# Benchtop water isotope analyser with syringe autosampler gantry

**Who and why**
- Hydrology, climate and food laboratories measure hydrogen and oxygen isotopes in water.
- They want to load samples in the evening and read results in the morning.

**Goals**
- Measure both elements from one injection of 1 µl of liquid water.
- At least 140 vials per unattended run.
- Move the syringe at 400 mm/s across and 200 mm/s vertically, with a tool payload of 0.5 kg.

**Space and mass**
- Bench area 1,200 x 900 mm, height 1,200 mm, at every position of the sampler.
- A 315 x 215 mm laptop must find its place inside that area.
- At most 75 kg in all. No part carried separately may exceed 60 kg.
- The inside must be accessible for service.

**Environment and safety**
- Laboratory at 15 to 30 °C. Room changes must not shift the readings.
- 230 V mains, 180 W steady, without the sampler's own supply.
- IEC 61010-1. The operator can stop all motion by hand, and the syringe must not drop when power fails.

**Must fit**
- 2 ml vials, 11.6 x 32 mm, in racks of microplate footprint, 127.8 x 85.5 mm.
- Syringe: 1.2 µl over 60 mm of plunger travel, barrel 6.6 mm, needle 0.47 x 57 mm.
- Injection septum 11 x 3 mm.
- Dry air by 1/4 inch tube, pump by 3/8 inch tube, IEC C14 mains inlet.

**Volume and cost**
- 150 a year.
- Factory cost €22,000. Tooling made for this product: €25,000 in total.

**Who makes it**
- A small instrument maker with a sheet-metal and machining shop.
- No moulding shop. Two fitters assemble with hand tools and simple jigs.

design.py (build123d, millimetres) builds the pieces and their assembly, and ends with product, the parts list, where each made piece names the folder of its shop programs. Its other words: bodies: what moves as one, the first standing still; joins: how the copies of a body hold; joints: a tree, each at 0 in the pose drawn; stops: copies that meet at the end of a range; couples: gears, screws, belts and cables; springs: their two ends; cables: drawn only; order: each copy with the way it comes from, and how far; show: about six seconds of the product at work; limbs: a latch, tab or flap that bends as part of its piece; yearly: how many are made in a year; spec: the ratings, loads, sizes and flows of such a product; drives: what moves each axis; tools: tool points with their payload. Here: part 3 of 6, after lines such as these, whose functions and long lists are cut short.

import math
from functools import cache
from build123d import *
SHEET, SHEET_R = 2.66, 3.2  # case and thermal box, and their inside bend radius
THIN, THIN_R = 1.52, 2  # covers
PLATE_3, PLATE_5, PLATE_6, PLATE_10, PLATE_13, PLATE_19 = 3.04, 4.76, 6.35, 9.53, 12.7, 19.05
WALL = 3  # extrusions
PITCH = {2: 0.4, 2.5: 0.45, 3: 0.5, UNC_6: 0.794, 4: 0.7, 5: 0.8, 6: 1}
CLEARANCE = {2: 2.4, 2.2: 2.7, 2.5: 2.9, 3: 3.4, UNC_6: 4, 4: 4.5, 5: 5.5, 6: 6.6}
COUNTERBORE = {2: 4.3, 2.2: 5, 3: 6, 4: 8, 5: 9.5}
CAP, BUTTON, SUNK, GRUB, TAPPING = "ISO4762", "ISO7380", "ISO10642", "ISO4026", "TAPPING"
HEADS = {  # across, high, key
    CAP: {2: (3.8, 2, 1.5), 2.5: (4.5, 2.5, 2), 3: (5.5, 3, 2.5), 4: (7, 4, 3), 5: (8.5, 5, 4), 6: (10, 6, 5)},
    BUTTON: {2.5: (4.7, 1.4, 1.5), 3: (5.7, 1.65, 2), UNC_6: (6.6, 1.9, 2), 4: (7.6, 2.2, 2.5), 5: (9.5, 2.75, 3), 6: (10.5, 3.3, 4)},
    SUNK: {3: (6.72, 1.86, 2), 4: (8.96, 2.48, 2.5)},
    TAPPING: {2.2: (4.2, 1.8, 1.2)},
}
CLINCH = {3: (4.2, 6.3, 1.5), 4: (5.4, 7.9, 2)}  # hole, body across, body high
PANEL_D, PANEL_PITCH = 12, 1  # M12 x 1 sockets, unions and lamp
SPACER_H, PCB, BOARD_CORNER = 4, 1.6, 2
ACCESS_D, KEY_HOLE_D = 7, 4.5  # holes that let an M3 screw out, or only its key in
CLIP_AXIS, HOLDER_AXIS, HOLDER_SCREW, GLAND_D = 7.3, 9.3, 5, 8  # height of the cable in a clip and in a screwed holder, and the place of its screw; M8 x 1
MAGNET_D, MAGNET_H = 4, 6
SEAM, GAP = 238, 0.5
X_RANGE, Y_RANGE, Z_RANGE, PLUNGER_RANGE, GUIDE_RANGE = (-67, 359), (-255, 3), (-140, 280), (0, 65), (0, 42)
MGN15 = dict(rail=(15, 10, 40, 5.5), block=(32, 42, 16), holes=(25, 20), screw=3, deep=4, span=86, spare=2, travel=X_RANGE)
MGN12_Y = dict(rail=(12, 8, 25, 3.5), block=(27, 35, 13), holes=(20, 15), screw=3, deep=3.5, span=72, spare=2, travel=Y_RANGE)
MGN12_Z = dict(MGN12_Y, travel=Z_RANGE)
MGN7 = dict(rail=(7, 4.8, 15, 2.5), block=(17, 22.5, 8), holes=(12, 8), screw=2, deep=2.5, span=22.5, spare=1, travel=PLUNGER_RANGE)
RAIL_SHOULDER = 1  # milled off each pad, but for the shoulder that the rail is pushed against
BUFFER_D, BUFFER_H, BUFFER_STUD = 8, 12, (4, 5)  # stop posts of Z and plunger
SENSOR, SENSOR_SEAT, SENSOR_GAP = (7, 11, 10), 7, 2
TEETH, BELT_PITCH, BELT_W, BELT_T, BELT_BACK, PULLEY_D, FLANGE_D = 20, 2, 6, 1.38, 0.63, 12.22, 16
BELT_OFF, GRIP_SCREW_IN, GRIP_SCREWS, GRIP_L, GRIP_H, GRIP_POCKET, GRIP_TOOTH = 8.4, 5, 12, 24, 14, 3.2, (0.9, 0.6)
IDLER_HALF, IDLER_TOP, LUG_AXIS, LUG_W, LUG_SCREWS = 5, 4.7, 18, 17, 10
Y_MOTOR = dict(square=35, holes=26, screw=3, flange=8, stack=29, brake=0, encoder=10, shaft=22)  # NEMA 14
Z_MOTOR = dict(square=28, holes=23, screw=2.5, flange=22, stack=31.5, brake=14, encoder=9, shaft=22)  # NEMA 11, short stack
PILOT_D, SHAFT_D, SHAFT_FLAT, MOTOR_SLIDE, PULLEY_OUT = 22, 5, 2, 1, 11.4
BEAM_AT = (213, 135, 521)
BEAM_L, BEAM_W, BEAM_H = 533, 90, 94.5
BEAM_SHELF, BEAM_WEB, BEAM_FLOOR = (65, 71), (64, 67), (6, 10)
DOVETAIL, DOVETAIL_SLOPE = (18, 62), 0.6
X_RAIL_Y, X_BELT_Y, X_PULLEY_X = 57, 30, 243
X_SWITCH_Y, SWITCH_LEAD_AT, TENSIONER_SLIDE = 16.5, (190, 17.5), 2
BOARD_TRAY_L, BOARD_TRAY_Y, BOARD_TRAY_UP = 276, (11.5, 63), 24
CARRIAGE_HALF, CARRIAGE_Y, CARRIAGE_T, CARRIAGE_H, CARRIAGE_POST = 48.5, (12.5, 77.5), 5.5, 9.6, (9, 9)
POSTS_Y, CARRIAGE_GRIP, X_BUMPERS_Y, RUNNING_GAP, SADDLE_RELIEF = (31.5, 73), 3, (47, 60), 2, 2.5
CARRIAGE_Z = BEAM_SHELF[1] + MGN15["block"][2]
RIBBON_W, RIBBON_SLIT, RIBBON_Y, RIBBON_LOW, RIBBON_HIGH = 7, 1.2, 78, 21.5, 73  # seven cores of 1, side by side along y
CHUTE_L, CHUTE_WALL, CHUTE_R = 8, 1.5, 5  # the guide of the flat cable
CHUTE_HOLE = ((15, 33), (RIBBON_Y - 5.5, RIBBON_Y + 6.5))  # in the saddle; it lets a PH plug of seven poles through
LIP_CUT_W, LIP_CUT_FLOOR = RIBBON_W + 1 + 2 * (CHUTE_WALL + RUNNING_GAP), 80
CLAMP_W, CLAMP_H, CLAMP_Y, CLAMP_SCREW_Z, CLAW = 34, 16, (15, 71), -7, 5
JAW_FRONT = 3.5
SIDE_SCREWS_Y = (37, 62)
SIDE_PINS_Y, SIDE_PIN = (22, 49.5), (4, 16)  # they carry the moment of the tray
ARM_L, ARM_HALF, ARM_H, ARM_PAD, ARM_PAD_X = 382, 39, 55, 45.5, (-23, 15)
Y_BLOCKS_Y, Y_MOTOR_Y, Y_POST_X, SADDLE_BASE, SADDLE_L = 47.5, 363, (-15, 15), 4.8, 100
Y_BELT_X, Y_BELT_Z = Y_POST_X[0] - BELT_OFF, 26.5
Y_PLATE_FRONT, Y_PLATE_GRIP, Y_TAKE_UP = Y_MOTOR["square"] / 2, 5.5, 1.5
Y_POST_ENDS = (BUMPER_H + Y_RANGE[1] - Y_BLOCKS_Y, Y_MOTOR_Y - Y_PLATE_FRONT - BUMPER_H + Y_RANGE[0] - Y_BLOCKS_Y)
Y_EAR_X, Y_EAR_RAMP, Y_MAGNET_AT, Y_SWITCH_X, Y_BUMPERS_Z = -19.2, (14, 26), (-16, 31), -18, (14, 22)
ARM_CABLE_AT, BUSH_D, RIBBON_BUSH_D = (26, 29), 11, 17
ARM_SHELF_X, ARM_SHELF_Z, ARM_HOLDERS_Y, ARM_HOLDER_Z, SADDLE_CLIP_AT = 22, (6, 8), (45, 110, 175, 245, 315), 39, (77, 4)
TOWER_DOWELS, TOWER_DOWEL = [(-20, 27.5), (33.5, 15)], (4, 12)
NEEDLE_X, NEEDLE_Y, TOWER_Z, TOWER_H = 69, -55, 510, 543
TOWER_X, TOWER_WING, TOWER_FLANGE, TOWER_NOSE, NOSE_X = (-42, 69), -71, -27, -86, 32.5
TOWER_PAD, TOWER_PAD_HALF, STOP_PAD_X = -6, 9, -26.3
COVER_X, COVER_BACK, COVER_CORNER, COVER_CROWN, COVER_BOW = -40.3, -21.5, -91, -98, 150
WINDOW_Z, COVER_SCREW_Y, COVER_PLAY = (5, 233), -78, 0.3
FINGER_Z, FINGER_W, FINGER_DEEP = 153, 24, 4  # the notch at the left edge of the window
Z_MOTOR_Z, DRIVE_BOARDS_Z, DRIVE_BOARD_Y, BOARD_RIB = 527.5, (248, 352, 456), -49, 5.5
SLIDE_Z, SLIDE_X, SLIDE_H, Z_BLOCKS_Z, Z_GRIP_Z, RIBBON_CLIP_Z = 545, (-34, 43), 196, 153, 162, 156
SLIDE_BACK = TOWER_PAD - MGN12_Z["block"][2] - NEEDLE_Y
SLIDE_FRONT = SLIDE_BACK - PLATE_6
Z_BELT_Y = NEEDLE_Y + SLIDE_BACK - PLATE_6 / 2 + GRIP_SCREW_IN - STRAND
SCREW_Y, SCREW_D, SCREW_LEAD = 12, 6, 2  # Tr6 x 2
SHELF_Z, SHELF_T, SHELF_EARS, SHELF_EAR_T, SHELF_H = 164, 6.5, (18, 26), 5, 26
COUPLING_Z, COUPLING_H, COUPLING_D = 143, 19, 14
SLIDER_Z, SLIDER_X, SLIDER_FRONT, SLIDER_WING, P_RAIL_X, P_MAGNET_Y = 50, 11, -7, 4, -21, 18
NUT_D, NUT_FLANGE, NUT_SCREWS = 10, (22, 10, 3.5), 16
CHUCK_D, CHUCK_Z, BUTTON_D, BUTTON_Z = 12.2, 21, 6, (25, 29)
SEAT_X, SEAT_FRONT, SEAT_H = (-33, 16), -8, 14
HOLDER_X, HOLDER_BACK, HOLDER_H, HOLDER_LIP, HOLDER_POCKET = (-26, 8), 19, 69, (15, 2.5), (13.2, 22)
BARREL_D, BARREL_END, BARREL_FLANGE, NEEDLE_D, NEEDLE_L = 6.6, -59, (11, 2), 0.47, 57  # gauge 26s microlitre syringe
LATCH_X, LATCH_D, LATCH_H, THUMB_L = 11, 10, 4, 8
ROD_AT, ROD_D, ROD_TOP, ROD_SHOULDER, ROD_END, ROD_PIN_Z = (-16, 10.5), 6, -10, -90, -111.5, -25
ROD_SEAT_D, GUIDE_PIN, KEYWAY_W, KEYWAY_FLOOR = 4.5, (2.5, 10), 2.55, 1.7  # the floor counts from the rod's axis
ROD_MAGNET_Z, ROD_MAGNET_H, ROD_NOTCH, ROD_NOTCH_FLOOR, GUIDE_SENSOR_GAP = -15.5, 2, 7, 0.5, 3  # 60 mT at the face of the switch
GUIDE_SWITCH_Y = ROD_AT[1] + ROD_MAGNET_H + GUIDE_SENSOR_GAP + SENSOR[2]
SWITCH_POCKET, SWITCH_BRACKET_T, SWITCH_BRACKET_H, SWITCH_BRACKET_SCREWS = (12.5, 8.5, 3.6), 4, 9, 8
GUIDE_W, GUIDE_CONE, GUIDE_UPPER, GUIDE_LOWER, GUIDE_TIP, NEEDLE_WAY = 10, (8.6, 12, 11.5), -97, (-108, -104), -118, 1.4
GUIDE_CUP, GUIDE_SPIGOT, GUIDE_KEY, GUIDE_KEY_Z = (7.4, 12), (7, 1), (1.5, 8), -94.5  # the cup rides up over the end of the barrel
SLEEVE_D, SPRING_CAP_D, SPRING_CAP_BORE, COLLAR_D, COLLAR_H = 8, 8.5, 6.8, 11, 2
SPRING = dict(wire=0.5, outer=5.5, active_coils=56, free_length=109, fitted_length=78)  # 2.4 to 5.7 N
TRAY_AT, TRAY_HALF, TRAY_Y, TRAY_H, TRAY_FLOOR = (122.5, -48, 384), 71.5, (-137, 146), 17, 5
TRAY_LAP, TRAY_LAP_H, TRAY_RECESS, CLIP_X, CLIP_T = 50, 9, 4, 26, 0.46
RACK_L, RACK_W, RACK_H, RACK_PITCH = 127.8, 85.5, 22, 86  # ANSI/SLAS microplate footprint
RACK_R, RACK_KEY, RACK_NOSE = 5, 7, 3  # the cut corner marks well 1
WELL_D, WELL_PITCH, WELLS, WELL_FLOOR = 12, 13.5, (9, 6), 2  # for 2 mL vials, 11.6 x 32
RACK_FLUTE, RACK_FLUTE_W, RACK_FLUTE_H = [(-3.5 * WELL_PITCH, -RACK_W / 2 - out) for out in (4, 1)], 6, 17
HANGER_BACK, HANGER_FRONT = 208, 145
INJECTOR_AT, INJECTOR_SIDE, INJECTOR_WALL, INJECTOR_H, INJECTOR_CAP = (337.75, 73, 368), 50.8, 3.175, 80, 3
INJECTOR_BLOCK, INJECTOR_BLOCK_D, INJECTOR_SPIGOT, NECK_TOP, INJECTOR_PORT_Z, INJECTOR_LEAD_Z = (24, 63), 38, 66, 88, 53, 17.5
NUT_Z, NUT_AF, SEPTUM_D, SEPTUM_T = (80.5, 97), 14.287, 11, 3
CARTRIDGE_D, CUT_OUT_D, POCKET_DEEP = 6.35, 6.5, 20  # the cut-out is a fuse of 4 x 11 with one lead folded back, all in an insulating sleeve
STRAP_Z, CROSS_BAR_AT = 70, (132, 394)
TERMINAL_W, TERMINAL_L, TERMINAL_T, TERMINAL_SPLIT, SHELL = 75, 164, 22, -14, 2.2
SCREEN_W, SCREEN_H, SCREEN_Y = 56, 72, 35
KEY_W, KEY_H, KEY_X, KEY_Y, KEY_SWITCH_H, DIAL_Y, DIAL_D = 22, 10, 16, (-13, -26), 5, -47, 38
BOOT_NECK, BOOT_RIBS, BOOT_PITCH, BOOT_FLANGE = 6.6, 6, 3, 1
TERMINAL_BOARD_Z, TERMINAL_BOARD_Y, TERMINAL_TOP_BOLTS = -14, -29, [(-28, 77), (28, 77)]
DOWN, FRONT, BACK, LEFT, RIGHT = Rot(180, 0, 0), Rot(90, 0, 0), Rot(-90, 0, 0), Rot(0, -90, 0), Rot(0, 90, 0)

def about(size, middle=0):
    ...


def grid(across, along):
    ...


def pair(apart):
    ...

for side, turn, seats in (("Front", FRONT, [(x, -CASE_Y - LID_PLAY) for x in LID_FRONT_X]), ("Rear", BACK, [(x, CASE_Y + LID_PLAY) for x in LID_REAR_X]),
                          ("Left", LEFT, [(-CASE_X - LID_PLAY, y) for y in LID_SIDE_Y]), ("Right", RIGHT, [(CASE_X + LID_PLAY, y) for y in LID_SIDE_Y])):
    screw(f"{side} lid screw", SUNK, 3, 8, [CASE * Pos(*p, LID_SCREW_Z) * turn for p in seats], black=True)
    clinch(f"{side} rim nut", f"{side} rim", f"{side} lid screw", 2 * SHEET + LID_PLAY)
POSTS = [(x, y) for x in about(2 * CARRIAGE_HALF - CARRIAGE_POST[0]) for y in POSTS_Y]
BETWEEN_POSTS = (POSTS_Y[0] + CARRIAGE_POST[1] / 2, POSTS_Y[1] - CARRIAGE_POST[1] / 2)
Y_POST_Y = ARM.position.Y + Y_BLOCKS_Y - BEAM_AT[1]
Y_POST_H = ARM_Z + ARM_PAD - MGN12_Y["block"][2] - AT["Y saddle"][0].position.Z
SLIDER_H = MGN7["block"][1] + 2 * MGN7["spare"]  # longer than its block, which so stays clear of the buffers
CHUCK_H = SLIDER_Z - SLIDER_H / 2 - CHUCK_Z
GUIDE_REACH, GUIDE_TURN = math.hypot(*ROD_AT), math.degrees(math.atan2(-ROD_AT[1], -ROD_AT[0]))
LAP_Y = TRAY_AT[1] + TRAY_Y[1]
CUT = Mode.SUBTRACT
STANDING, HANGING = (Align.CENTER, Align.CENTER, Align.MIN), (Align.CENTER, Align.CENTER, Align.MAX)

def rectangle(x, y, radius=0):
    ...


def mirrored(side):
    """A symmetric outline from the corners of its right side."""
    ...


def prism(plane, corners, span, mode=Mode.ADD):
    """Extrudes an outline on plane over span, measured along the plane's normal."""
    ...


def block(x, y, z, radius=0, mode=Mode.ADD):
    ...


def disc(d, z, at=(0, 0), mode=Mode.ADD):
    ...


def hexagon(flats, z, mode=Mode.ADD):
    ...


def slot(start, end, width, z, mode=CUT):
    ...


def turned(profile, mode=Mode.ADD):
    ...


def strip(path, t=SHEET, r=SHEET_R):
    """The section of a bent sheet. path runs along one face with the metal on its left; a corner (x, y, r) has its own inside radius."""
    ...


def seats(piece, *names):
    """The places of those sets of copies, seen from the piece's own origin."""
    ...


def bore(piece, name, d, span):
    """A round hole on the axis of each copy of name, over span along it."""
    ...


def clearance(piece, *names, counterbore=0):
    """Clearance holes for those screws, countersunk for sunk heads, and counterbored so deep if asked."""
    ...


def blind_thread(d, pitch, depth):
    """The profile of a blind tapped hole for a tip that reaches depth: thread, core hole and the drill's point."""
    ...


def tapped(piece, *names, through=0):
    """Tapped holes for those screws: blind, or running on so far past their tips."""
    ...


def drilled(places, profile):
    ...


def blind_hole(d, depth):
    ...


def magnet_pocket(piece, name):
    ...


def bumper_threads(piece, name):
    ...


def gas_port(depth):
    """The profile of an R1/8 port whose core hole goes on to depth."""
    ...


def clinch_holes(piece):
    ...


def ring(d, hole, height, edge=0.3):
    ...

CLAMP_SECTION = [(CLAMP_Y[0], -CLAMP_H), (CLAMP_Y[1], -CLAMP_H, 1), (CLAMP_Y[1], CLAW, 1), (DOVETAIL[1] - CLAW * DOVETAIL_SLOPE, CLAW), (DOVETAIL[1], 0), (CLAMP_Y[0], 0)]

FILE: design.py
# The jaw tips on its heel, so the screw draws its claw into the dovetail: 4 kN in the screw hold 900 N along the beam.
JAW_SECTION = [(JAW_FRONT, -CLAMP_H, 1), (CLAMP_Y[0], -CLAMP_H), (CLAMP_Y[0], 2.5 - CLAMP_H), (CLAMP_Y[0] - 1, 3.5 - CLAMP_H), (CLAMP_Y[0] - 1, 0.5),
               (DOVETAIL[0] + 0.5 * DOVETAIL_SLOPE, 0.5), (DOVETAIL[0] + CLAW * DOVETAIL_SLOPE, CLAW), (JAW_FRONT + 4.5, CLAW, 1), (JAW_FRONT, 0.5, 1)]


def make_leg_clamp():
    with BuildPart() as part:
        prism(Plane.YZ, CLAMP_SECTION, about(CLAMP_W))
        tapped("Leg clamp", "Jaw screw")
        clearance("Leg clamp", "Leg screw", counterbore=5)
    return part.part


def make_hanger_clamp():
    with BuildPart() as part:
        prism(Plane.YZ, CLAMP_SECTION, about(CLAMP_W))
        tapped("Hanger clamp", "Jaw screw")
        drilled([Pos(way * CLAMP_W / 2, y, -CLAMP_H / 2) * turn for way, turn in ((-1, LEFT), (1, RIGHT)) for y in SIDE_SCREWS_Y], blind_thread(4, PITCH[4], 7))
        drilled([Pos(way * CLAMP_W / 2, y, -CLAMP_H / 2) * turn for way, turn in ((-1, LEFT), (1, RIGHT)) for y in SIDE_PINS_Y], blind_hole(SIDE_PIN[0], 7.5))
    return part.part


def make_clamp_jaw():
    with BuildPart() as part:
        prism(Plane.YZ, JAW_SECTION, about(CLAMP_W))
        clearance("Clamp jaw", "Jaw screw", counterbore=5)
    return part.part


BOSS, RIB = 10.5, 8
X_SEAT, BEAM_PAD = about(MGN15["rail"][0], X_RAIL_Y), BEAM_SHELF[1] + RAIL_SHOULDER
BEAM_SECTION = [(0, 0), (WALL, 0), (WALL, BEAM_FLOOR[0]), (DOVETAIL[0] + BEAM_FLOOR[0] * DOVETAIL_SLOPE, BEAM_FLOOR[0]), (DOVETAIL[0], 0), (DOVETAIL[0] + RIB, 0),
                (DOVETAIL[0] + RIB, BEAM_FLOOR[0], 1), (DOVETAIL[1] - RIB, BEAM_FLOOR[0], 1), (DOVETAIL[1] - RIB, 0), (DOVETAIL[1], 0),
                (DOVETAIL[1] - BEAM_FLOOR[0] * DOVETAIL_SLOPE, BEAM_FLOOR[0]), (BEAM_W - WALL, BEAM_FLOOR[0]), (BEAM_W - WALL, 0), (BEAM_W, 0),
                (BEAM_W, BEAM_H), (BEAM_W - BOSS, BEAM_H), (BEAM_W - BOSS, 83.5, 1), (BEAM_W - WALL, 80), (BEAM_W - WALL, 14.5), (BEAM_W - BOSS, 14.5, 1),
                (BEAM_W - BOSS, BEAM_FLOOR[1]), (BEAM_WEB[1], BEAM_FLOOR[1]), (BEAM_WEB[1], BEAM_PAD), (X_SEAT[0], BEAM_PAD), (X_SEAT[0], BEAM_SHELF[1]), (WALL, BEAM_SHELF[1]),
                (WALL, 80), (BOSS, 83.5, 1), (BOSS, BEAM_H), (0, BEAM_H)]
BEAM_HOLLOW = [(WALL, 14.5), (BOSS, 14.5, 1), (BOSS, BEAM_FLOOR[1]), (BEAM_WEB[0], BEAM_FLOOR[1]), (BEAM_WEB[0], BEAM_SHELF[0], 1), (WALL, BEAM_SHELF[0], 1)]
MOTOR_SLOT = PILOT_D + 0.2
LIP_CUT = [(seats("Beam", "Ribbon guide")[0].position.X + end + x, RIBBON_Y) for end, x in zip(X_RANGE, (0, CHUTE_L))]


def make_beam():
    """A closed box for motor and boards, a trough for rail and belt above it, and a channel for the flat cable behind."""
    with BuildPart() as part:
        prism(Plane.YZ, BEAM_SECTION, about(BEAM_L))
        prism(Plane.YZ, BEAM_HOLLOW, about(BEAM_L), CUT)
        block(about(BEAM_L), X_SEAT, (BEAM_SHELF[1], BEAM_PAD), mode=CUT)
        slot((-BEAM_L, X_BELT_Y), (-X_PULLEY_X, X_BELT_Y), MOTOR_SLOT, BEAM_SHELF)
        slot(*LIP_CUT, LIP_CUT_W, (LIP_CUT_FLOOR, BEAM_H))  # the rear lip stays only at the ends, clear of the guide of the flat cable
        clearance("Beam", "X motor screw")
        tapped("Beam", "X rail screw", "X switch screw", "Tensioner screw", through=3)
        bore("Beam", "Lead bush", BUSH_D, (-6, 0))
        bore("Beam", "X tensioner", 12.5, (-6, 0))
        bore("Beam", "Hole plug", RIBBON_BUSH_D, (BEAM_WEB[0] - BEAM_W, 0))
        clearance("Beam", "Beam holder screw")
        tapped("Beam", "Left cap screw", "Right cap screw")
        bore("Beam", "Beam lamp", 3.1, (1, 1 + WALL))
        for name in ("Terminal socket", "Data socket"):
            bore("Beam", name, PANEL_D, (-WALL, 0))
            bore("Beam", name, BUSH_D, (BEAM_WEB[0] - BEAM_W, -WALL))
    return part.part


def make_left_beam_cap():
    with BuildPart() as part:
        prism(Plane.YZ, rectangle((0, BEAM_W), (0, BEAM_H)), (0, PLATE_6))
        clearance("Left beam cap", "Left cap screw")
        tapped("Left beam cap", "Beam cover screw", "Rail cover screw", "Terminal arm screw")
    return part.part


def make_right_beam_cap():
    with BuildPart() as part:
        prism(Plane.YZ, rectangle((0, BEAM_W), (0, BEAM_H)), (0, PLATE_6))
        clearance("Right beam cap", "Right cap screw", "Board tray screw")
        tapped("Right beam cap", "Beam cover screw", "Rail cover screw")
        bore("Right beam cap", "Power jack", 8, (-PLATE_6, 0))
    return part.part


def cover_strip(name, y, thick):
    """It lies beside the posts of the carriage, and slides out lengthwise while the arm stays on."""
    with BuildPart() as part:
        block(about(BEAM_L + 2 * PLATE_6), y, (0, thick), 1)
        clearance(name, f"{name} screw")
    return part.part


def make_beam_cover():
    return cover_strip("Beam cover", (0, POSTS_Y[0] - CARRIAGE_POST[1] / 2 - RUNNING_GAP), THIN)


def make_rail_cover():
    return cover_strip("Rail cover", (BETWEEN_POSTS[0] + RUNNING_GAP, BETWEEN_POSTS[1] - RUNNING_GAP), PLATE_3)


def make_board_tray():
    with BuildPart() as part:
        prism(Plane.XZ, strip([(-BOARD_TRAY_L, 0), (0, 0), (0, BOARD_TRAY_UP)], THIN, THIN_R), about(BOARD_TRAY_Y[1] - BOARD_TRAY_Y[0]))
        bore("Board tray", "Tray standoff", CLINCH[3][0], (0, THIN))
        clinch_holes("Board tray")
    return part.part


def make_x_tensioner():
    with BuildPart() as part:
        block((-10, 22), (-16, 9), (0, SHEET), 2)
        for seat in seats("X tensioner", "Tensioner screw"):
            slot((seat.position.X - TENSIONER_SLIDE, seat.position.Y), (seat.position.X + TENSIONER_SLIDE, seat.position.Y), CLEARANCE[3], (0, SHEET))
        clinch_holes("X tensioner")
    return part.part


def make_x_carriage():
    with BuildPart() as part:
        block(about(2 * CARRIAGE_HALF), CARRIAGE_Y, (0, CARRIAGE_T), 1)
        for x, y in POSTS:
            block(about(CARRIAGE_POST[0], x), about(CARRIAGE_POST[1], y), (CARRIAGE_T, CARRIAGE_H), 1)
        block(about(CHUTE_L + 4, Y_POST_X[1] + CHUTE_L / 2), (RIBBON_Y - RIBBON_W / 2 - 1, CARRIAGE_Y[1] + 5), (0, CARRIAGE_T), 2.5, CUT)
        clearance("X carriage", "X block screw", "X clamp screw", counterbore=CARRIAGE_T - CARRIAGE_GRIP)
        tapped("X carriage", "Y saddle screw", through=4)
        bumper_threads("X carriage", "X bumper")
        magnet_pocket("X carriage", "X magnet")
    return part.part


GRIP_OUTLINE = rectangle(about(GRIP_L), (-GRIP_SCREW_IN - 4, 3.2), 1)


def make_belt_clamp():
    """Both ends of the belt lie in a toothed slot. The carriage closes it on X, the saddle on Y and the keeper on Z."""
    floor, teeth = BELT_OFF + BELT_W / 2 + 0.2, int(GRIP_L / BELT_PITCH)
    with BuildPart() as part:
        prism(Plane.XY, GRIP_OUTLINE, (0, GRIP_H))
        block(about(GRIP_L), about(BELT_T), (0, floor), mode=CUT)
        with Locations((0, -BELT_T / 2, 1)):
            with GridLocations(BELT_PITCH, 1, teeth - 1, 1):
                Box(GRIP_TOOTH[0], 2 * GRIP_TOOTH[1], floor - 1, align=STANDING)
        with Locations(*[Pos(0, -GRIP_SCREW_IN, GRIP_H) * p for p in pair(GRIP_SCREWS)]):
            Hole(CLEARANCE[3] / 2)
        with BuildSketch(Plane.XY.offset(GRIP_H)) as pockets:
            with Locations(*[Pos(0, -GRIP_SCREW_IN) * p for p in pair(GRIP_SCREWS)]):
                RegularPolygon(5.9 / 2, 6, major_radius=False)
        extrude(pockets.sketch, -GRIP_POCKET, mode=CUT)
    return part.part


def make_belt_keeper():
    with BuildPart() as part:
        prism(Plane.XY, GRIP_OUTLINE, (-THIN, 0))
        clearance("Belt keeper", "Z clamp screw")
    return part.part


def make_ribbon_guide():
    """Lines the way of the flat cable through saddle and carriage, and turns it into the beam's channel. The cable is laid into the slit from the front,
    and the saddle's clip clamps it on the pad at the top."""
    front, rear = about(RIBBON_W + 1)
    low, top = RIBBON_HIGH - CARRIAGE_Z - RIBBON_SLIT / 2, CARRIAGE_H + SADDLE_BASE
    screw_at = seats("Ribbon guide", "Saddle clip screw")[0].position
    with BuildPart() as part:
        prism(Plane.XZ, [(0.3, low - CHUTE_WALL, CHUTE_R + CHUTE_WALL), (CHUTE_L, low - CHUTE_WALL), (CHUTE_L, top), (0.3, top)], (-rear - CHUTE_WALL, -front))
        block((0, CHUTE_WALL), (front, screw_at.Y + 4), (top, screw_at.Z + 4))
        prism(Plane.XZ, strip([(CHUTE_WALL, top + 1), (CHUTE_WALL, low), (CHUTE_L + 1, low)], RIBBON_SLIT, CHUTE_R - RIBBON_SLIT / 2), (-rear, -front), CUT)
        clearance("Ribbon guide", "Saddle clip screw")
    return part.part


# ================================================================ arm
def make_y_saddle():
    """The ear at the rear of its post carries the magnet, and the bumpers that meet the motor plate."""
    (left, right), (front, rear) = Y_POST_X, [Y_POST_Y + end for end in Y_POST_ENDS]
    post = [(left, front, 2), (right, front, 2), (right, rear, 2), (Y_EAR_X, rear, 1), (Y_EAR_X, Y_POST_Y + Y_EAR_RAMP[1], 2), (left, Y_POST_Y + Y_EAR_RAMP[0], 9)]
    with BuildPart() as part:
        block(about(SADDLE_L), (10, rear), (0, SADDLE_BASE), 3)
        prism(Plane.XY, post, (SADDLE_BASE, Y_POST_H))
        block(about(SADDLE_L), BETWEEN_POSTS, (0, SADDLE_RELIEF), mode=CUT)  # over the rail cover
        block(*CHUTE_HOLE, (0, SADDLE_BASE), 1.7, CUT)
        clearance("Y saddle", "Y saddle screw", "Y clamp screw")
        clearance("Y saddle", "Y block screw", counterbore=Y_POST_H)
        tapped("Y saddle", "Saddle clip screw")
        bumper_threads("Y saddle", "Y bumper")
        magnet_pocket("Y saddle", "Y magnet")
    return part.part


inner, lip, pad = ARM_HALF - WALL, ARM_HALF - 10, ARM_PAD - RAIL_SHOULDER
Y_SEAT, Z_SEAT = (ARM_PAD_X[0], MGN12_Y["rail"][0] / 2), (-TOWER_PAD_HALF, MGN12_Z["rail"][0] / 2)
ARM_SECTION = [(-ARM_HALF, 0, 1), (-lip, 0, 1), (-lip, 9.5, 1), (-inner, 9.5), (-inner, ARM_H - 9.5), (-lip, ARM_H - 9.5, 1), (-lip, ARM_H - 4), (ARM_PAD_X[0], ARM_H - 4),
               (ARM_PAD_X[0], pad), (ARM_PAD_X[1], pad), (ARM_PAD_X[1], ARM_H - 4), (lip, ARM_H - 4), (lip, ARM_H - 9.5, 1), (inner, ARM_H - 9.5),
               (inner, 9.5), (lip, 9.5, 1), (lip, ARM_SHELF_Z[1]), (ARM_SHELF_X, ARM_SHELF_Z[1], 0.8), (ARM_SHELF_X, ARM_SHELF_Z[0], 0.8), (lip, ARM_SHELF_Z[0]),
               (lip, 0, 1), (ARM_HALF, 0, 1), (ARM_HALF, ARM_H, 2), (-ARM_HALF, ARM_H, 2)]
ARM_END = [(-ARM_HALF, 0, 1), (ARM_HALF, 0, 1), (ARM_HALF, ARM_H, 2), (-ARM_HALF, ARM_H, 2)]


def make_arm():
    """A channel, open below; the flat cable rolls on the shelf at its right."""
    with BuildPart() as part:
        prism(Plane.XZ, ARM_SECTION, (-ARM_L, 0))
        block(Y_SEAT, (0, ARM_L), (ARM_PAD - RAIL_SHOULDER, ARM_PAD), mode=CUT)
        tapped("Arm", "Arm flange screw", "Arm cap screw", "Y rail screw", "Y switch screw")
        clearance("Arm", "Arm holder screw")
        bore("Arm", "Y clamp screw", ACCESS_D, (0, ARM_HALF))
        for x, y, z in (seat.position for seat in seats("Arm", "Y plate screw")):
            for width, floor in ((CLEARANCE[3], ARM_PAD), (COUNTERBORE[3], z)):
                slot((x, y - Y_TAKE_UP), (x, y + Y_TAKE_UP), width, (floor, ARM_H))
    return part.part


def make_arm_flange():
    with BuildPart() as part:
        prism(Plane.XZ, ARM_END, (0, PLATE_13))
        bore("Arm flange", "Spine bush", RIBBON_BUSH_D + 3, (-WALL - PLATE_13, 0))
        bore("Arm flange", "Tower dowel", TOWER_DOWEL[0] - 0.02, about(2 * PLATE_13))
        clearance("Arm flange", "Arm flange screw", "Y lug screw")
        tapped("Arm flange", "Spine screw", through=5)
    return part.part


def make_arm_cap():
    with BuildPart() as part:
        prism(Plane.XZ, ARM_END, (-PLATE_5, 0))
        clearance("Arm cap", "Arm cap screw", "Y tension screw")
    return part.part


def make_y_motor_plate():
    with BuildPart() as part:
        block((Y_MOTOR_Y - ARM_L + Y_TAKE_UP, Y_PLATE_FRONT), (-Y_MOTOR["square"] / 2, ARM_PAD - Y_BELT_Z), (0, PLATE_6), 1)
        disc(MOTOR_SLOT, (0, PLATE_6), mode=CUT)
        clearance("Y motor plate", "Y motor screw")
        tapped("Y motor plate", "Y plate screw", "Y tension screw")
    return part.part


def make_z_motor_plate():
    """Slots along x let the motor slide up to tighten its belt."""
    with BuildPart() as part:
        block(about(30.6), (-16, -Z_BELT_Y - WALL), (0, PLATE_6), 1)
        slot((-MOTOR_SLIDE, 0), (MOTOR_SLIDE, 0), MOTOR_SLOT, (0, PLATE_6))
        for u, v, _ in (hole.position for hole in grid(Z_MOTOR["holes"], Z_MOTOR["holes"])):
            slot((u - MOTOR_SLIDE, v), (u + MOTOR_SLIDE, v), CLEARANCE[Z_MOTOR["screw"]], (0, PLATE_6))
        tapped("Z motor plate", "Z plate screw")
    return part.part

def make_idler_lug():
    with BuildPart() as part:
        prism(Plane.XY, [(-LUG_AXIS, -LUG_W / 2), (LUG_W / 2, -LUG_W / 2, 6), (LUG_W / 2, LUG_W / 2, 6), (-LUG_AXIS, LUG_W / 2)], (0, PLATE_6))
        disc(4, (0, PLATE_6), mode=CUT)
        tapped("Y idler lug", "Y lug screw")
    return part.part


# ================================================================ tower
left, right = TOWER_X
SPINE_SECTION = [(left, 0, 1.5), (left, TOWER_FLANGE), (COVER_X - COVER_PLAY, TOWER_FLANGE), (COVER_X - COVER_PLAY, COVER_BACK + GAP), (COVER_X + THIN + COVER_PLAY, COVER_BACK + GAP),
                 (COVER_X + THIN + COVER_PLAY, TOWER_FLANGE), (left + 6, TOWER_FLANGE), (left + 6, -10), (left + 7.5, -8.5), (left + 7.5, TOWER_PAD), (STOP_PAD_X, TOWER_PAD), (STOP_PAD_X, -WALL),
                 *mirrored([(-TOWER_PAD_HALF, -WALL), (-TOWER_PAD_HALF, TOWER_PAD - RAIL_SHOULDER)]), (right - 9, -WALL), (right - 9, -9, 1), (right - WALL, -9),
                 *[(right - x, DRIVE_BOARD_Y + y) for x, y in ((WALL, 16), (BOARD_RIB, 16), (BOARD_RIB, 10), (WALL, 10), (WALL, -10), (BOARD_RIB, -10))], (right - BOARD_RIB, TOWER_WING + WALL, 1),
                 (NOSE_X + 5, TOWER_WING + WALL), (NOSE_X + 5, TOWER_WING + 6.5, 1), (NOSE_X - 4, TOWER_WING + 6.5, 1), (NOSE_X - 4, TOWER_NOSE + 2.5), (NOSE_X - 8, TOWER_NOSE + 2.5),
                 (NOSE_X - 8, TOWER_NOSE), (NOSE_X, TOWER_NOSE, 1.5), (NOSE_X, TOWER_WING), (right, TOWER_WING, 3), (right, 0, 1.5)]
COVER_RIGHT = NOSE_X + THIN
COVER_PATH = [(COVER_X, COVER_BACK), (COVER_X, COVER_CORNER), ((COVER_X + COVER_RIGHT) / 2, COVER_CROWN, COVER_BOW), (COVER_RIGHT, COVER_CORNER), (COVER_RIGHT, TOWER_WING - GAP)]


def make_spine():
    """The tower's back, with the wing at its right that hides belt, boards and flat cable."""
    with BuildPart() as part:
        prism(Plane.XY, SPINE_SECTION, (0, TOWER_H))
        block(Z_SEAT, (TOWER_PAD - RAIL_SHOULDER, TOWER_PAD), (0, TOWER_H), mode=CUT)
        block((left, left + 6), (TOWER_FLANGE, TOWER_FLANGE + FINGER_DEEP), about(FINGER_W, FINGER_Z), mode=CUT)
        bore("Spine", "Tower dowel", TOWER_DOWEL[0] + 0.03, (0, TOWER_DOWEL[1]))
        clearance("Spine", "Spine screw", "Z plate screw")
        tapped("Spine", "Z rail screw", "Z switch screw", "Tower board screw", through=2)
        bore("Spine", "Z buffer", BUFFER_STUD[0], (TOWER_PAD, 0))
        bore("Spine", "Z clamp screw", ACCESS_D, (0, 20))
        bore("Spine", "Z motor screw", KEY_HOLE_D, (0, 30))
        for name in ("Window screw", "Tower cover screw"):
            bore("Spine", name, 3, (-THIN - 4, 0))
        tapped("Spine", "Tower foot screw", "Tower cap screw")
        bore("Spine", "Spine bush", RIBBON_BUSH_D, (-WALL, 0))
    return part.part


def make_tower_foot():
    pass_x, pass_y = SLIDE_X[1] + 1.5, NEEDLE_Y + SLIDE_BACK + 1.5
    with BuildPart() as part:
        prism(Plane.XY, [(left, 0, 1.5), (left, TOWER_FLANGE), (left + 6, TOWER_FLANGE), (left + 6, pass_y, 1.5), (pass_x, pass_y, 1.5), (pass_x, TOWER_WING + 8, 1.5), (NOSE_X - 8, TOWER_WING + 8, 1.5),
                         (NOSE_X - 8, TOWER_NOSE), (COVER_RIGHT, TOWER_NOSE, 1.5), (COVER_RIGHT + 4.5, TOWER_WING - 2.5), (right - 24, TOWER_WING), (right, TOWER_WING, 3), (right, 0, 1.5)], (-PLATE_3, 0))
        clearance("Tower foot", "Tower foot screw", "Z lug screw")
    return part.part


def make_tower_cap():
    crown = [(x, y, *r) for x, y, *r in COVER_PATH[1:4]]
    front = [(*crown[0][:2], 4.5), (*crown[1][:2], COVER_BOW + THIN), (*crown[2][:2], 4.5)]
    with BuildPart() as part:
        prism(Plane.XY, [(left, 0, 1.5), (left, TOWER_FLANGE), (COVER_X, TOWER_FLANGE), *front, (COVER_RIGHT, TOWER_WING), (right, TOWER_WING, 3), (right, 0, 1.5)], (0, 3))
        prism(Plane.XY, [(COVER_X, TOWER_FLANGE, 4.5), *front, (COVER_RIGHT, TOWER_FLANGE, 4.5)], (3, 7))
        chamfer(part.faces().sort_by(Axis.Z)[-1].outer_wire().edges(), 1.2)
        prism(Plane.XY, rectangle((COVER_X + 5, NOSE_X - 9), (COVER_CORNER + 4, TOWER_FLANGE - 4), 4), (0, 4.5), CUT)
        clearance("Tower cap", "Tower cap screw")
        bore("Tower cap", "Tower cap screw", HEADS[SUNK][3][0], (0, 5))
    return part.part


def make_tower_cover():
    with BuildPart() as part:
        prism(Plane.XY, strip(COVER_PATH, THIN, 3), (0, TOWER_H - WINDOW_Z[1] - GAP))
        clearance("Tower cover", "Tower cover screw")
    return part.part


def make_window():
    with BuildPart() as part:
        prism(Plane.XY, strip(COVER_PATH, THIN, 3), (0, WINDOW_Z[1] - WINDOW_Z[0]))
        clearance("Window", "Window screw")
    return part.part


# ================================================================ Z slide
def make_slide_plate():
    with BuildPart() as part:
        prism(Plane.XZ, rectangle(SLIDE_X, (0, SLIDE_H), 3), (-SLIDE_BACK, -SLIDE_FRONT))
        clearance("Slide plate", "Z block screw", counterbore=PLATE_6)
        clearance("Slide plate", "Seat screw")
        tapped("Slide plate", "Motor shelf screw", "Plunger rail screw", "Plunger switch screw", "Ribbon clip screw", through=4)
        bore("Slide plate", "Plunger buffer", BUFFER_STUD[0], (-PLATE_6, 0))
        tapped("Slide plate", "Z clamp screw")
        bore("Slide plate", "Z dog", TOWER_DOWEL[0] - 0.02, (0, PLATE_6))
        magnet_pocket("Slide plate", "Z magnet")
    return part.part


def make_motor_shelf():
    back, (inside, outside) = SLIDE_FRONT - SCREW_Y, SHELF_EARS
    side = [(outside, back), (outside, back - SHELF_EAR_T), (inside + 1, back - SHELF_EAR_T, 3.3), (inside + 1, -inside, 3)]
    with BuildPart() as part:
        prism(Plane.XY, mirrored(side), (0, SHELF_T))
        for way in (-1, 1):
            block(sorted((way * inside, way * outside)), (back - SHELF_EAR_T, back), (SHELF_T, SHELF_H))
        disc(PILOT_D + 0.1, (0, SHELF_T), mode=CUT)
        clearance("Motor shelf", "Plunger motor screw", "Motor shelf screw")
    return part.part


COUPLING = ring(COUPLING_D, SHAFT_D + 0.02, COUPLING_H, 0.4)


def make_coupling():
    with BuildPart() as part:
        turned(COUPLING)
        tapped("Coupling", "Coupling screw", through=1)
    return part.part


def make_plunger_slider():
    back = SLIDE_FRONT - MGN7["block"][2]
    wing = P_RAIL_X - MGN7["block"][0] / 2 - 1
    with BuildPart() as part:
        prism(Plane.XY, [(wing, back), (wing, back - SLIDER_WING), (-SLIDER_X, back - SLIDER_WING), (-SLIDER_X, SLIDER_FRONT, 2), (SLIDER_X, SLIDER_FRONT, 2), (SLIDER_X, back, 1)], (0, SLIDER_H))
        disc(NUT_D + GAP, (0, SLIDER_H), (0, SCREW_Y), CUT)  # the nut finds the screw's line before it is tightened
        clearance("Plunger slider", "Plunger block screw")
        magnet_pocket("Plunger slider", "Plunger magnet")
        clearance("Plunger slider", "Chuck screw", counterbore=SLIDER_H)
        tapped("Plunger slider", "Lead nut screw")
    return part.part


BUTTON_DEEP = BUTTON_Z[1] - CHUCK_Z
PLUNGER_CHUCK = [(BUTTON_D + 0.1, 0, 0.5), (CHUCK_D, 0, 0.4), (CHUCK_D, CHUCK_H, 0.4), (3, CHUCK_H), (3, BUTTON_DEEP), (BUTTON_D + 0.1, BUTTON_DEEP)]


def make_plunger_chuck():
    with BuildPart() as part:
        turned(PLUNGER_CHUCK)
        bore("Plunger chuck", "Thumb screw", 3, (-THUMB_L - 1, 0))
    return part.part


GROOVE_W, POCKET_ROOF, SPRING_TOP = BARREL_D + 0.2, HOLDER_POCKET[1] - HOLDER_H, ROD_TOP + SPRING["fitted_length"]


def make_syringe_seat():
    with BuildPart() as part:
        block(SEAT_X, (SEAT_FRONT, SLIDE_FRONT), (0, SEAT_H), 1)
        slot((0, SEAT_FRONT - 5), (0, 0), GROOVE_W, (0, SEAT_H))
        drilled([Pos(0, SCREW_Y, SEAT_H)], [(0, 0), (10.59, 0), (9.99, -0.3), (9.99, -4), (8, -4), (8, -SEAT_H), (0, -SEAT_H)])  # seat of a 623 bearing
        disc(SPRING_CAP_D + 0.1, (0, SEAT_H), ROD_AT, CUT)
        disc(COLLAR_D + 0.1, (0, 2 * COLLAR_H), ROD_AT, CUT)  # shuts in the collars of sleeve and spring cap
        clearance("Syringe seat", "Holder screw", counterbore=3.5)
        tapped("Syringe seat", "Seat screw")
        drilled(seats("Syringe seat", "Latch screw"), blind_thread(3, PITCH[3], THUMB_L))
    return part.part


def make_syringe_holder():
    (left, right), lip, lip_top = HOLDER_X, HOLDER_LIP[0], HOLDER_LIP[1] - HOLDER_H
    with BuildPart() as part:
        prism(Plane.XZ, [(left, -HOLDER_H), (lip, -HOLDER_H), (lip, lip_top), (right, lip_top, 3.3), (right, 0), (left, 0)], (-HOLDER_BACK, -SEAT_FRONT))
        slot(ROD_AT, (0, 0), HOLDER_POCKET[0], (-HOLDER_H, POCKET_ROOF))
        block(about(GROOVE_W), (SEAT_FRONT, GROOVE_W / 2), (-HOLDER_H, 0), mode=CUT)
        disc(SLEEVE_D, (POCKET_ROOF, 0), ROD_AT, CUT)
        prism(Plane.XZ, rectangle(about(SWITCH_POCKET[0], ROD_AT[0]), about(SWITCH_POCKET[1], ROD_MAGNET_Z), 1.7), (-HOLDER_BACK, SWITCH_POCKET[2] - HOLDER_BACK), CUT)
        bore("Syringe holder", "Guide pin", GUIDE_PIN[0] - 0.02, (0, GUIDE_PIN[1]))
        tapped("Syringe holder", "Holder screw", "Switch bracket screw")
    return part.part


def make_switch_bracket():
    """Holds the switch of the needle guide by its foot, with its face toward the magnet in the rod."""
    left, half, back = ROD_AT[0] - SENSOR[1] / 2, HOLDER_X[1], GUIDE_SWITCH_Y + SWITCH_BRACKET_T
    with BuildPart() as part:
        prism(Plane.XY, [(left, GUIDE_SWITCH_Y), (-half, GUIDE_SWITCH_Y, 2.5), (-half, HOLDER_BACK), (half, HOLDER_BACK), (half, back, 1), (left, back, 1)], about(SWITCH_BRACKET_H))
        clearance("Switch bracket", "Switch bracket screw")
        tapped("Switch bracket", "Guide switch screw", through=2)
    return part.part


def make_syringe_latch():
    """Turns over the barrel's flange. It stands on its heel, so the thumb screw clamps a flange that is thick or thin."""
    with BuildPart() as part:
        disc(LATCH_D, (0, LATCH_H))
        block((-LATCH_D / 2, LATCH_D / 4), about(LATCH_D), (0, 0.3), mode=CUT)
        prism(Plane.XY, [(2 - LATCH_X, -LATCH_D / 2, 2), (0, -LATCH_D / 2), (0, LATCH_D / 2), (2 - LATCH_X, LATCH_D / 2, 2)], (BARREL_FLANGE[1], LATCH_H))
        disc(CLEARANCE[3], (0, LATCH_H), mode=CUT)
    return part.part


ROD_THREAD, ROD_SEAT_END = (ROD_END - ROD_SHOULDER, GUIDE_LOWER[1] - ROD_SHOULDER - 1), GUIDE_UPPER - ROD_SHOULDER
GUIDE_ROD = [(0, ROD_THREAD[0]), (4, ROD_THREAD[0], 0.5), (4, ROD_SEAT_END), (ROD_SEAT_D, ROD_SEAT_END + 0.5), (ROD_SEAT_D, 0), (ROD_D - 0.03, 0, 0.2),
             (ROD_D - 0.03, ROD_TOP - ROD_SHOULDER, 0.3), (0, ROD_TOP - ROD_SHOULDER)]
KEYWAY_ENDS = about(GUIDE_RANGE[1] + GUIDE_PIN[0] - KEYWAY_W, ROD_PIN_Z - GUIDE_RANGE[1] / 2 - ROD_SHOULDER)
GUIDE_SPACER = ring(7.5, 4.1, GUIDE_UPPER - GUIDE_LOWER[1], 0.2)
GUIDE_SLEEVE = [(ROD_D + 0.03, POCKET_ROOF, 0.3), (SLEEVE_D - 0.03, POCKET_ROOF, 0.3), (SLEEVE_D - 0.03, 0), (COLLAR_D, 0), (COLLAR_D, COLLAR_H, 0.3), (ROD_D + 0.03, COLLAR_H, 0.3)]
SPRING_CAP = [(SPRING_CAP_BORE, COLLAR_H, 0.3), (COLLAR_D, COLLAR_H, 0.3), (COLLAR_D, 2 * COLLAR_H), (SPRING_CAP_D, 2 * COLLAR_H), (SPRING_CAP_D, SPRING_TOP + 2, 0.5), (0, SPRING_TOP + 2),
              (0, SPRING_TOP), (SPRING_CAP_BORE, SPRING_TOP)]


def make_guide_sleeve():
    """The rod is 37 deep in it at rest and is pushed 19 beside its axis: it would lock at a friction of 0.97, and has 0.25."""
    with BuildPart() as part:
        turned(GUIDE_SLEEVE)
        bore("Guide sleeve", "Guide pin", GUIDE_PIN[0] + 0.2, (0, GUIDE_PIN[1]))
    return part.part


def make_spring_cap():
    with BuildPart() as part:
        turned(SPRING_CAP)
    return part.part


def make_guide_rod():
    """Quenched and tempered bar: it takes 120 N sideways at the foot before it yields, and the drives give 70 at most."""
    with BuildPart() as part:
        turned(GUIDE_ROD)
        with BuildSketch(Plane.XZ.offset(-KEYWAY_FLOOR)):
            SlotCenterPoint((0, sum(KEYWAY_ENDS) / 2), (0, KEYWAY_ENDS[1]), KEYWAY_W)
        extrude(amount=-ROD_D, mode=CUT)
        block(about(ROD_D), (ROD_NOTCH_FLOOR, ROD_D), about(ROD_NOTCH, ROD_MAGNET_Z - ROD_SHOULDER), mode=CUT)  # the magnet has steel only behind it
        bore("Guide rod", "Guide magnet", MAGNET_D + 0.1, (0, ROD_MAGNET_H))
        bore("Guide rod", "Guide key", GUIDE_KEY[0], (0, GUIDE_KEY[1]))
    return part.part


def make_guide_spacer():
    with BuildPart() as part:
        turned(GUIDE_SPACER)
    return part.part


def make_upper_guide():
    """A cross pin keys it to the rod, and its spigot keys the lower guide."""
    high, low = ROD_SHOULDER - GUIDE_UPPER, GUIDE_LOWER[1] - GUIDE_UPPER
    with BuildPart() as part:
        slot((0, 0), (GUIDE_REACH, 0), GUIDE_W, (low + GUIDE_CONE[2], high), Mode.ADD)
        disc(GUIDE_W, (0, high))
        disc(GUIDE_CONE[1], (low + GUIDE_CONE[2], high), (GUIDE_REACH, 0))
        with Locations((GUIDE_REACH, 0, low)):
            Cone(GUIDE_CONE[0] / 2, GUIDE_CONE[1] / 2, GUIDE_CONE[2], align=STANDING)
        disc(GUIDE_SPIGOT[0] - 0.1, (low - GUIDE_SPIGOT[1], low), (GUIDE_REACH, 0))
        drilled([Pos(GUIDE_REACH, 0, high)], blind_hole(*GUIDE_CUP))  # its point is the funnel of the needle
        disc(ROD_SEAT_D + 0.1, (0, high), mode=CUT)
        bore("Upper guide", "Guide key", GUIDE_KEY[0], about(GUIDE_W + 2, GUIDE_KEY[1] / 2))
        disc(NEEDLE_WAY, (low - GUIDE_SPIGOT[1], high), (GUIDE_REACH, 0), CUT)
    return part.part


def make_lower_guide():
    high, tip = GUIDE_LOWER[1] - GUIDE_LOWER[0], GUIDE_TIP - GUIDE_LOWER[0]
    with BuildPart() as part:
        slot((0, 0), (GUIDE_REACH, 0), GUIDE_W, (0, high), Mode.ADD)
        disc(GUIDE_W + 2, (tip, high), (GUIDE_REACH, 0))
        disc(4.1, (0, high), mode=CUT)
        disc(GUIDE_SPIGOT[0], (high - GUIDE_SPIGOT[1], high), (GUIDE_REACH, 0), CUT)
        disc(NEEDLE_WAY + 0.1, (tip, high), (GUIDE_REACH, 0), CUT)
        disc(5, (tip, tip + 4), (GUIDE_REACH, 0), CUT)
    return part.part


def make_guide_spring():
    with BuildPart() as part:
        disc(SPRING["outer"], (0, SPRING["fitted_length"]))
        disc(SPRING["outer"] - 2 * SPRING["wire"], (0, SPRING["fitted_length"]), mode=CUT)
    return part.part


# ================================================================ tray
def make_hanger():
    top, front, toe = BEAM_AT[2] - GAP - TRAY_AT[2], HANGER_FRONT - HANGER_BACK, LAP_Y - HANGER_BACK
    with BuildPart() as part:
        prism(Plane.YZ, [(0, 0, 2), (0, top), (front, top), (front, 46, 12), (front - 23, 22, 8), (toe + 0.2, 22, 2), (toe + 0.2, TRAY_LAP_H), (toe + TRAY_LAP + 0.2, TRAY_LAP_H),
                         (toe + TRAY_LAP + 0.2, 0)], about(PLATE_10))
        clearance("Hanger", "Hanger screw")
        bore("Hanger", "Hanger pin", SIDE_PIN[0], (0, SIDE_PIN[1]))
        tapped("Hanger", "Tray screw")
    return part.part


def rack_outline(play=0, y=0):
    """Three round corners, and a cut one at the rear left."""
    (left, right), (front, rear) = about(RACK_L + play), about(RACK_W + play, y)
    return [(left, front, RACK_R), (right, front, RACK_R), (right, rear, RACK_R), (left + RACK_KEY, rear, 3.5), (left, rear - RACK_KEY, 3.5)]


def make_tray():
    """Each rack has a seat of its own between noses, which takes it one way round only."""
    (front, back), ear = TRAY_Y, TRAY_HALF - 15
    side = [(40, front + TRAY_RECESS, 8), (46, front, 4), (TRAY_HALF, front, 3), (TRAY_HALF, back + TRAY_LAP), (ear, back + TRAY_LAP, 3), (ear, back, 7)]
    with BuildPart() as part:
        prism(Plane.XY, mirrored(side), (0, TRAY_H))
        block(about(2 * TRAY_HALF), (back, back + TRAY_LAP), (TRAY_LAP_H, TRAY_H), mode=CUT)
        block(about(RACK_L - 2 * RACK_NOSE), about(2 * RACK_PITCH), (TRAY_FLOOR, TRAY_H), mode=CUT)
        block((-7, 1), (front, -RACK_PITCH), (TRAY_H - 6, TRAY_H), mode=CUT)
        for k in (-1, 0, 1):
            prism(Plane.XY, rack_outline(RACK_PITCH - RACK_W, k * RACK_PITCH), (TRAY_FLOOR, TRAY_H), CUT)
            block(about(RACK_L - 24), about(RACK_W - 22, k * RACK_PITCH), (0, TRAY_FLOOR), 8, CUT)
            block(about(2 * TRAY_HALF), about(22, k * RACK_PITCH - 20), (0, 3), mode=CUT)
        clearance("Tray", "Tray screw")
        tapped("Tray", "Rack clip screw")
    return part.part


def make_rack():
    with BuildPart() as part:
        prism(Plane.XY, rack_outline(), (0, RACK_H))
        slot(*RACK_FLUTE, RACK_FLUTE_W, (0, RACK_FLUTE_H))
        with Locations((0, 0, WELL_FLOOR)):
            with GridLocations(WELL_PITCH, WELL_PITCH, *WELLS):
                Cylinder(WELL_D / 2, RACK_H, align=STANDING, mode=CUT)
    return part.part


CLIP_REACH = -RACK_PITCH - RACK_W / 2 - TRAY_Y[0] - TRAY_RECESS


def make_rack_clip():
    """A leaf spring that pushes the front rack home in its seat with 4 N."""
    with BuildPart() as part:
        prism(Plane.YZ, strip([(0, 0.3), (0, TRAY_H + 1), (CLIP_REACH + 0.45, TRAY_H + 6.5), (CLIP_REACH - 1.2, TRAY_H + 10)], CLIP_T, 2), about(6))
        clearance("Rack clip", "Rack clip screw")
    return part.part


# ================================================================ injector
STRAP_AT = INJECTOR_AT[2] + STRAP_Z - BEAM_AT[2]


def bracket_plate(name, strap):
    with BuildPart() as part:
        prism(Plane.YZ, [(0, -GAP), (-57.5, -GAP), (-57.5, -25, 8), (-82, STRAP_AT + 4.5, 2), *strap, (-91, -141, 3), (-61, -141, 3), (0, -11, 8)], (0, PLATE_6))
        clearance(name, "Bracket screw", "Strap screw")
    return part.part


def make_injector_bracket():
    return bracket_plate("Injector bracket", [(-156, STRAP_AT + 4.5, 1.5), (-156, STRAP_AT - 4.5, 1.5), (-91, STRAP_AT - 4.5, 3)])


def make_injector_stay():
    return bracket_plate("Injector stay", [(-91, STRAP_AT + 4.5, 2)])


CROSS_BAR = ring(9, 4, CLAMP_W)


def make_cross_bar():
    with BuildPart() as part:
        turned([(0, 0), *CROSS_BAR[1:3], (0, CLAMP_W)])
        tapped("Cross bar", "Bracket screw")
    return part.part


INJECTOR_R, INJECTOR_IN = 3, INJECTOR_SIDE - 2 * INJECTOR_WALL


def make_injector_housing():
    with BuildPart() as part:
        block(about(INJECTOR_SIDE), about(INJECTOR_SIDE), (INJECTOR_CAP, INJECTOR_H - INJECTOR_CAP), INJECTOR_R)
        block(about(INJECTOR_IN), about(INJECTOR_IN), (0, INJECTOR_H), mode=CUT)
        clearance("Injector housing", "Strap screw", "Injector base screw")
        bore("Injector housing", "Injector filter", 16, (0, 10))
        bore("Injector housing", "Injector gland", GLAND_D, (-INJECTOR_WALL, 0))
    return part.part


def make_injector_top():
    under = INJECTOR_H - INJECTOR_CAP - INJECTOR_SPIGOT
    with BuildPart() as part:
        block(about(INJECTOR_IN - 0.3), about(INJECTOR_IN - 0.3), (0, under), 3)
        block(about(INJECTOR_SIDE), about(INJECTOR_SIDE), (under, under + INJECTOR_CAP), INJECTOR_R)
        disc(15, (0, under + INJECTOR_CAP), mode=CUT)
        clearance("Injector top", "Injector block screw")
        tapped("Injector top", "Strap screw")
    return part.part


def make_injector_base():
    with BuildPart() as part:
        block(about(INJECTOR_SIDE), about(INJECTOR_SIDE), (0, INJECTOR_CAP), INJECTOR_R)
        block(about(INJECTOR_IN - 0.3), about(INJECTOR_IN - 0.3), (INJECTOR_CAP, INJECTOR_CAP + 8), 3)
        tapped("Injector base", "Injector base screw")
    return part.part


BLOCK_H, NECK_H = INJECTOR_BLOCK[1] - INJECTOR_BLOCK[0], NECK_TOP - INJECTOR_BLOCK[0]
CHAMBER_D, CHAMBER_END = 5, INJECTOR_PORT_Z - INJECTOR_BLOCK[0] - 3
INJECTOR_BODY = [(0, 0), (INJECTOR_BLOCK_D - 0.5, 0, 0.5), (INJECTOR_BLOCK_D - 0.5, BLOCK_H, 0.5), (PANEL_D, BLOCK_H), (PANEL_D, NECK_H, 0.7), (CHAMBER_D, NECK_H),
                 (CHAMBER_D, CHAMBER_END), (0, CHAMBER_END - 0.3 * CHAMBER_D)]
INJECTOR_INSULATOR = ring(36, 15, INJECTOR_SPIGOT - INJECTOR_BLOCK[1])
NUT_H, NUT_FLOOR, NUT_THREAD = NUT_Z[1] - NUT_Z[0], NECK_TOP + SEPTUM_T - 0.5 - NUT_Z[0], 8.2
SEPTUM_NUT = [(PANEL_D, 0, 0.3), (NUT_AF, 0), (NUT_AF + 2.4, 0.7), (NUT_AF + 2.4, NUT_H - 0.7), (NUT_AF, NUT_H), (5, NUT_H), (1.5, NUT_H - 1.75), (1.5, NUT_FLOOR),
              (PANEL_D - PANEL_PITCH, NUT_FLOOR), (PANEL_D - PANEL_PITCH, NUT_THREAD), (PANEL_D, NUT_THREAD)]


def make_injector_block():
    """The water evaporates in the chamber under the septum and leaves by the port at the back."""
    with BuildPart() as part:
        turned(INJECTOR_BODY)
        drilled(seats("Injector block", "Injector filter"), gas_port(11))
        bore("Injector block", "Injector filter", 4, (-INJECTOR_BLOCK_D / 2, 0))
        for name, d in (("Injector heater", CARTRIDGE_D + 0.05), ("Injector cut-out", CUT_OUT_D + 0.1)):
            drilled([at * DOWN for at in seats("Injector block", name)], blind_hole(d, POCKET_DEEP))
        tapped("Injector block", "Injector block screw")
    return part.part


def make_injector_insulator():
    with BuildPart() as part:
        turned(INJECTOR_INSULATOR)
        clearance("Injector insulator", "Injector block screw")
    return part.part


def make_septum_nut():
    with BuildPart() as part:
        turned(SEPTUM_NUT)
        hexagon(NUT_AF, (0, NUT_H), Mode.INTERSECT)
    return part.part


# ================================================================ terminal
def terminal_shell(z, face):
    """Half of the terminal, closed at face."""
    with BuildPart() as part:
        block(about(TERMINAL_W), about(TERMINAL_L), z, 5)
        fillet(part.faces().sort_by_distance((0, 0, face))[0].edges(), 2.5)
        block(about(TERMINAL_W - 2 * SHELL), about(TERMINAL_L - 2 * SHELL), (z[0] + SHELL * (face == z[0]), z[1] - SHELL * (face == z[1])), 5 - SHELL, CUT)
    return part.part


KEY_RIB = (KEY_Y[1] - 3, KEY_Y[0] + 3)


def key_faces(play):
    """The four keys, grown by play; the dial takes a corner from each lower one."""
    with BuildSketch() as keys:
        with Locations(*[(x, y) for x in (-KEY_X, KEY_X) for y in KEY_Y]):
            RectangleRounded(KEY_W + 2 * play, KEY_H + 2 * play, 1.5 + play)
        with Locations((0, DIAL_Y)):
            Circle(DIAL_D / 2 + 2.5 - play, mode=CUT)
    return keys.sketch


def make_terminal_front():
    bosses = [(s.position.X, s.position.Y) for s in seats("Terminal front", "Terminal screw")]
    with BuildPart() as part:
        add(terminal_shell((TERMINAL_SPLIT, 0), 0))
        for k, at in enumerate(bosses):
            foot = TERMINAL_BOARD_Z + PCB * (k < 4)
            disc(5.4, (foot, -SHELL), at)
            disc(1.7, (foot, -4), at, CUT)
        block(about(SCREEN_W + 0.4), about(SCREEN_H + 0.4, SCREEN_Y), (-SHELL, 0), 1, CUT)
        extrude(key_faces(0.4), -SHELL, mode=CUT)
        for end, way in zip(KEY_RIB, (-1, 1)):
            block(about(6), about(1.5, end + way * 0.95), (-SHELL - 2.5, -SHELL))
        disc(12, (-SHELL, 0), (0, DIAL_Y), CUT)
        bore("Terminal front", "Lead boot", BOOT_NECK, (-SHELL, 0))
    return part.part
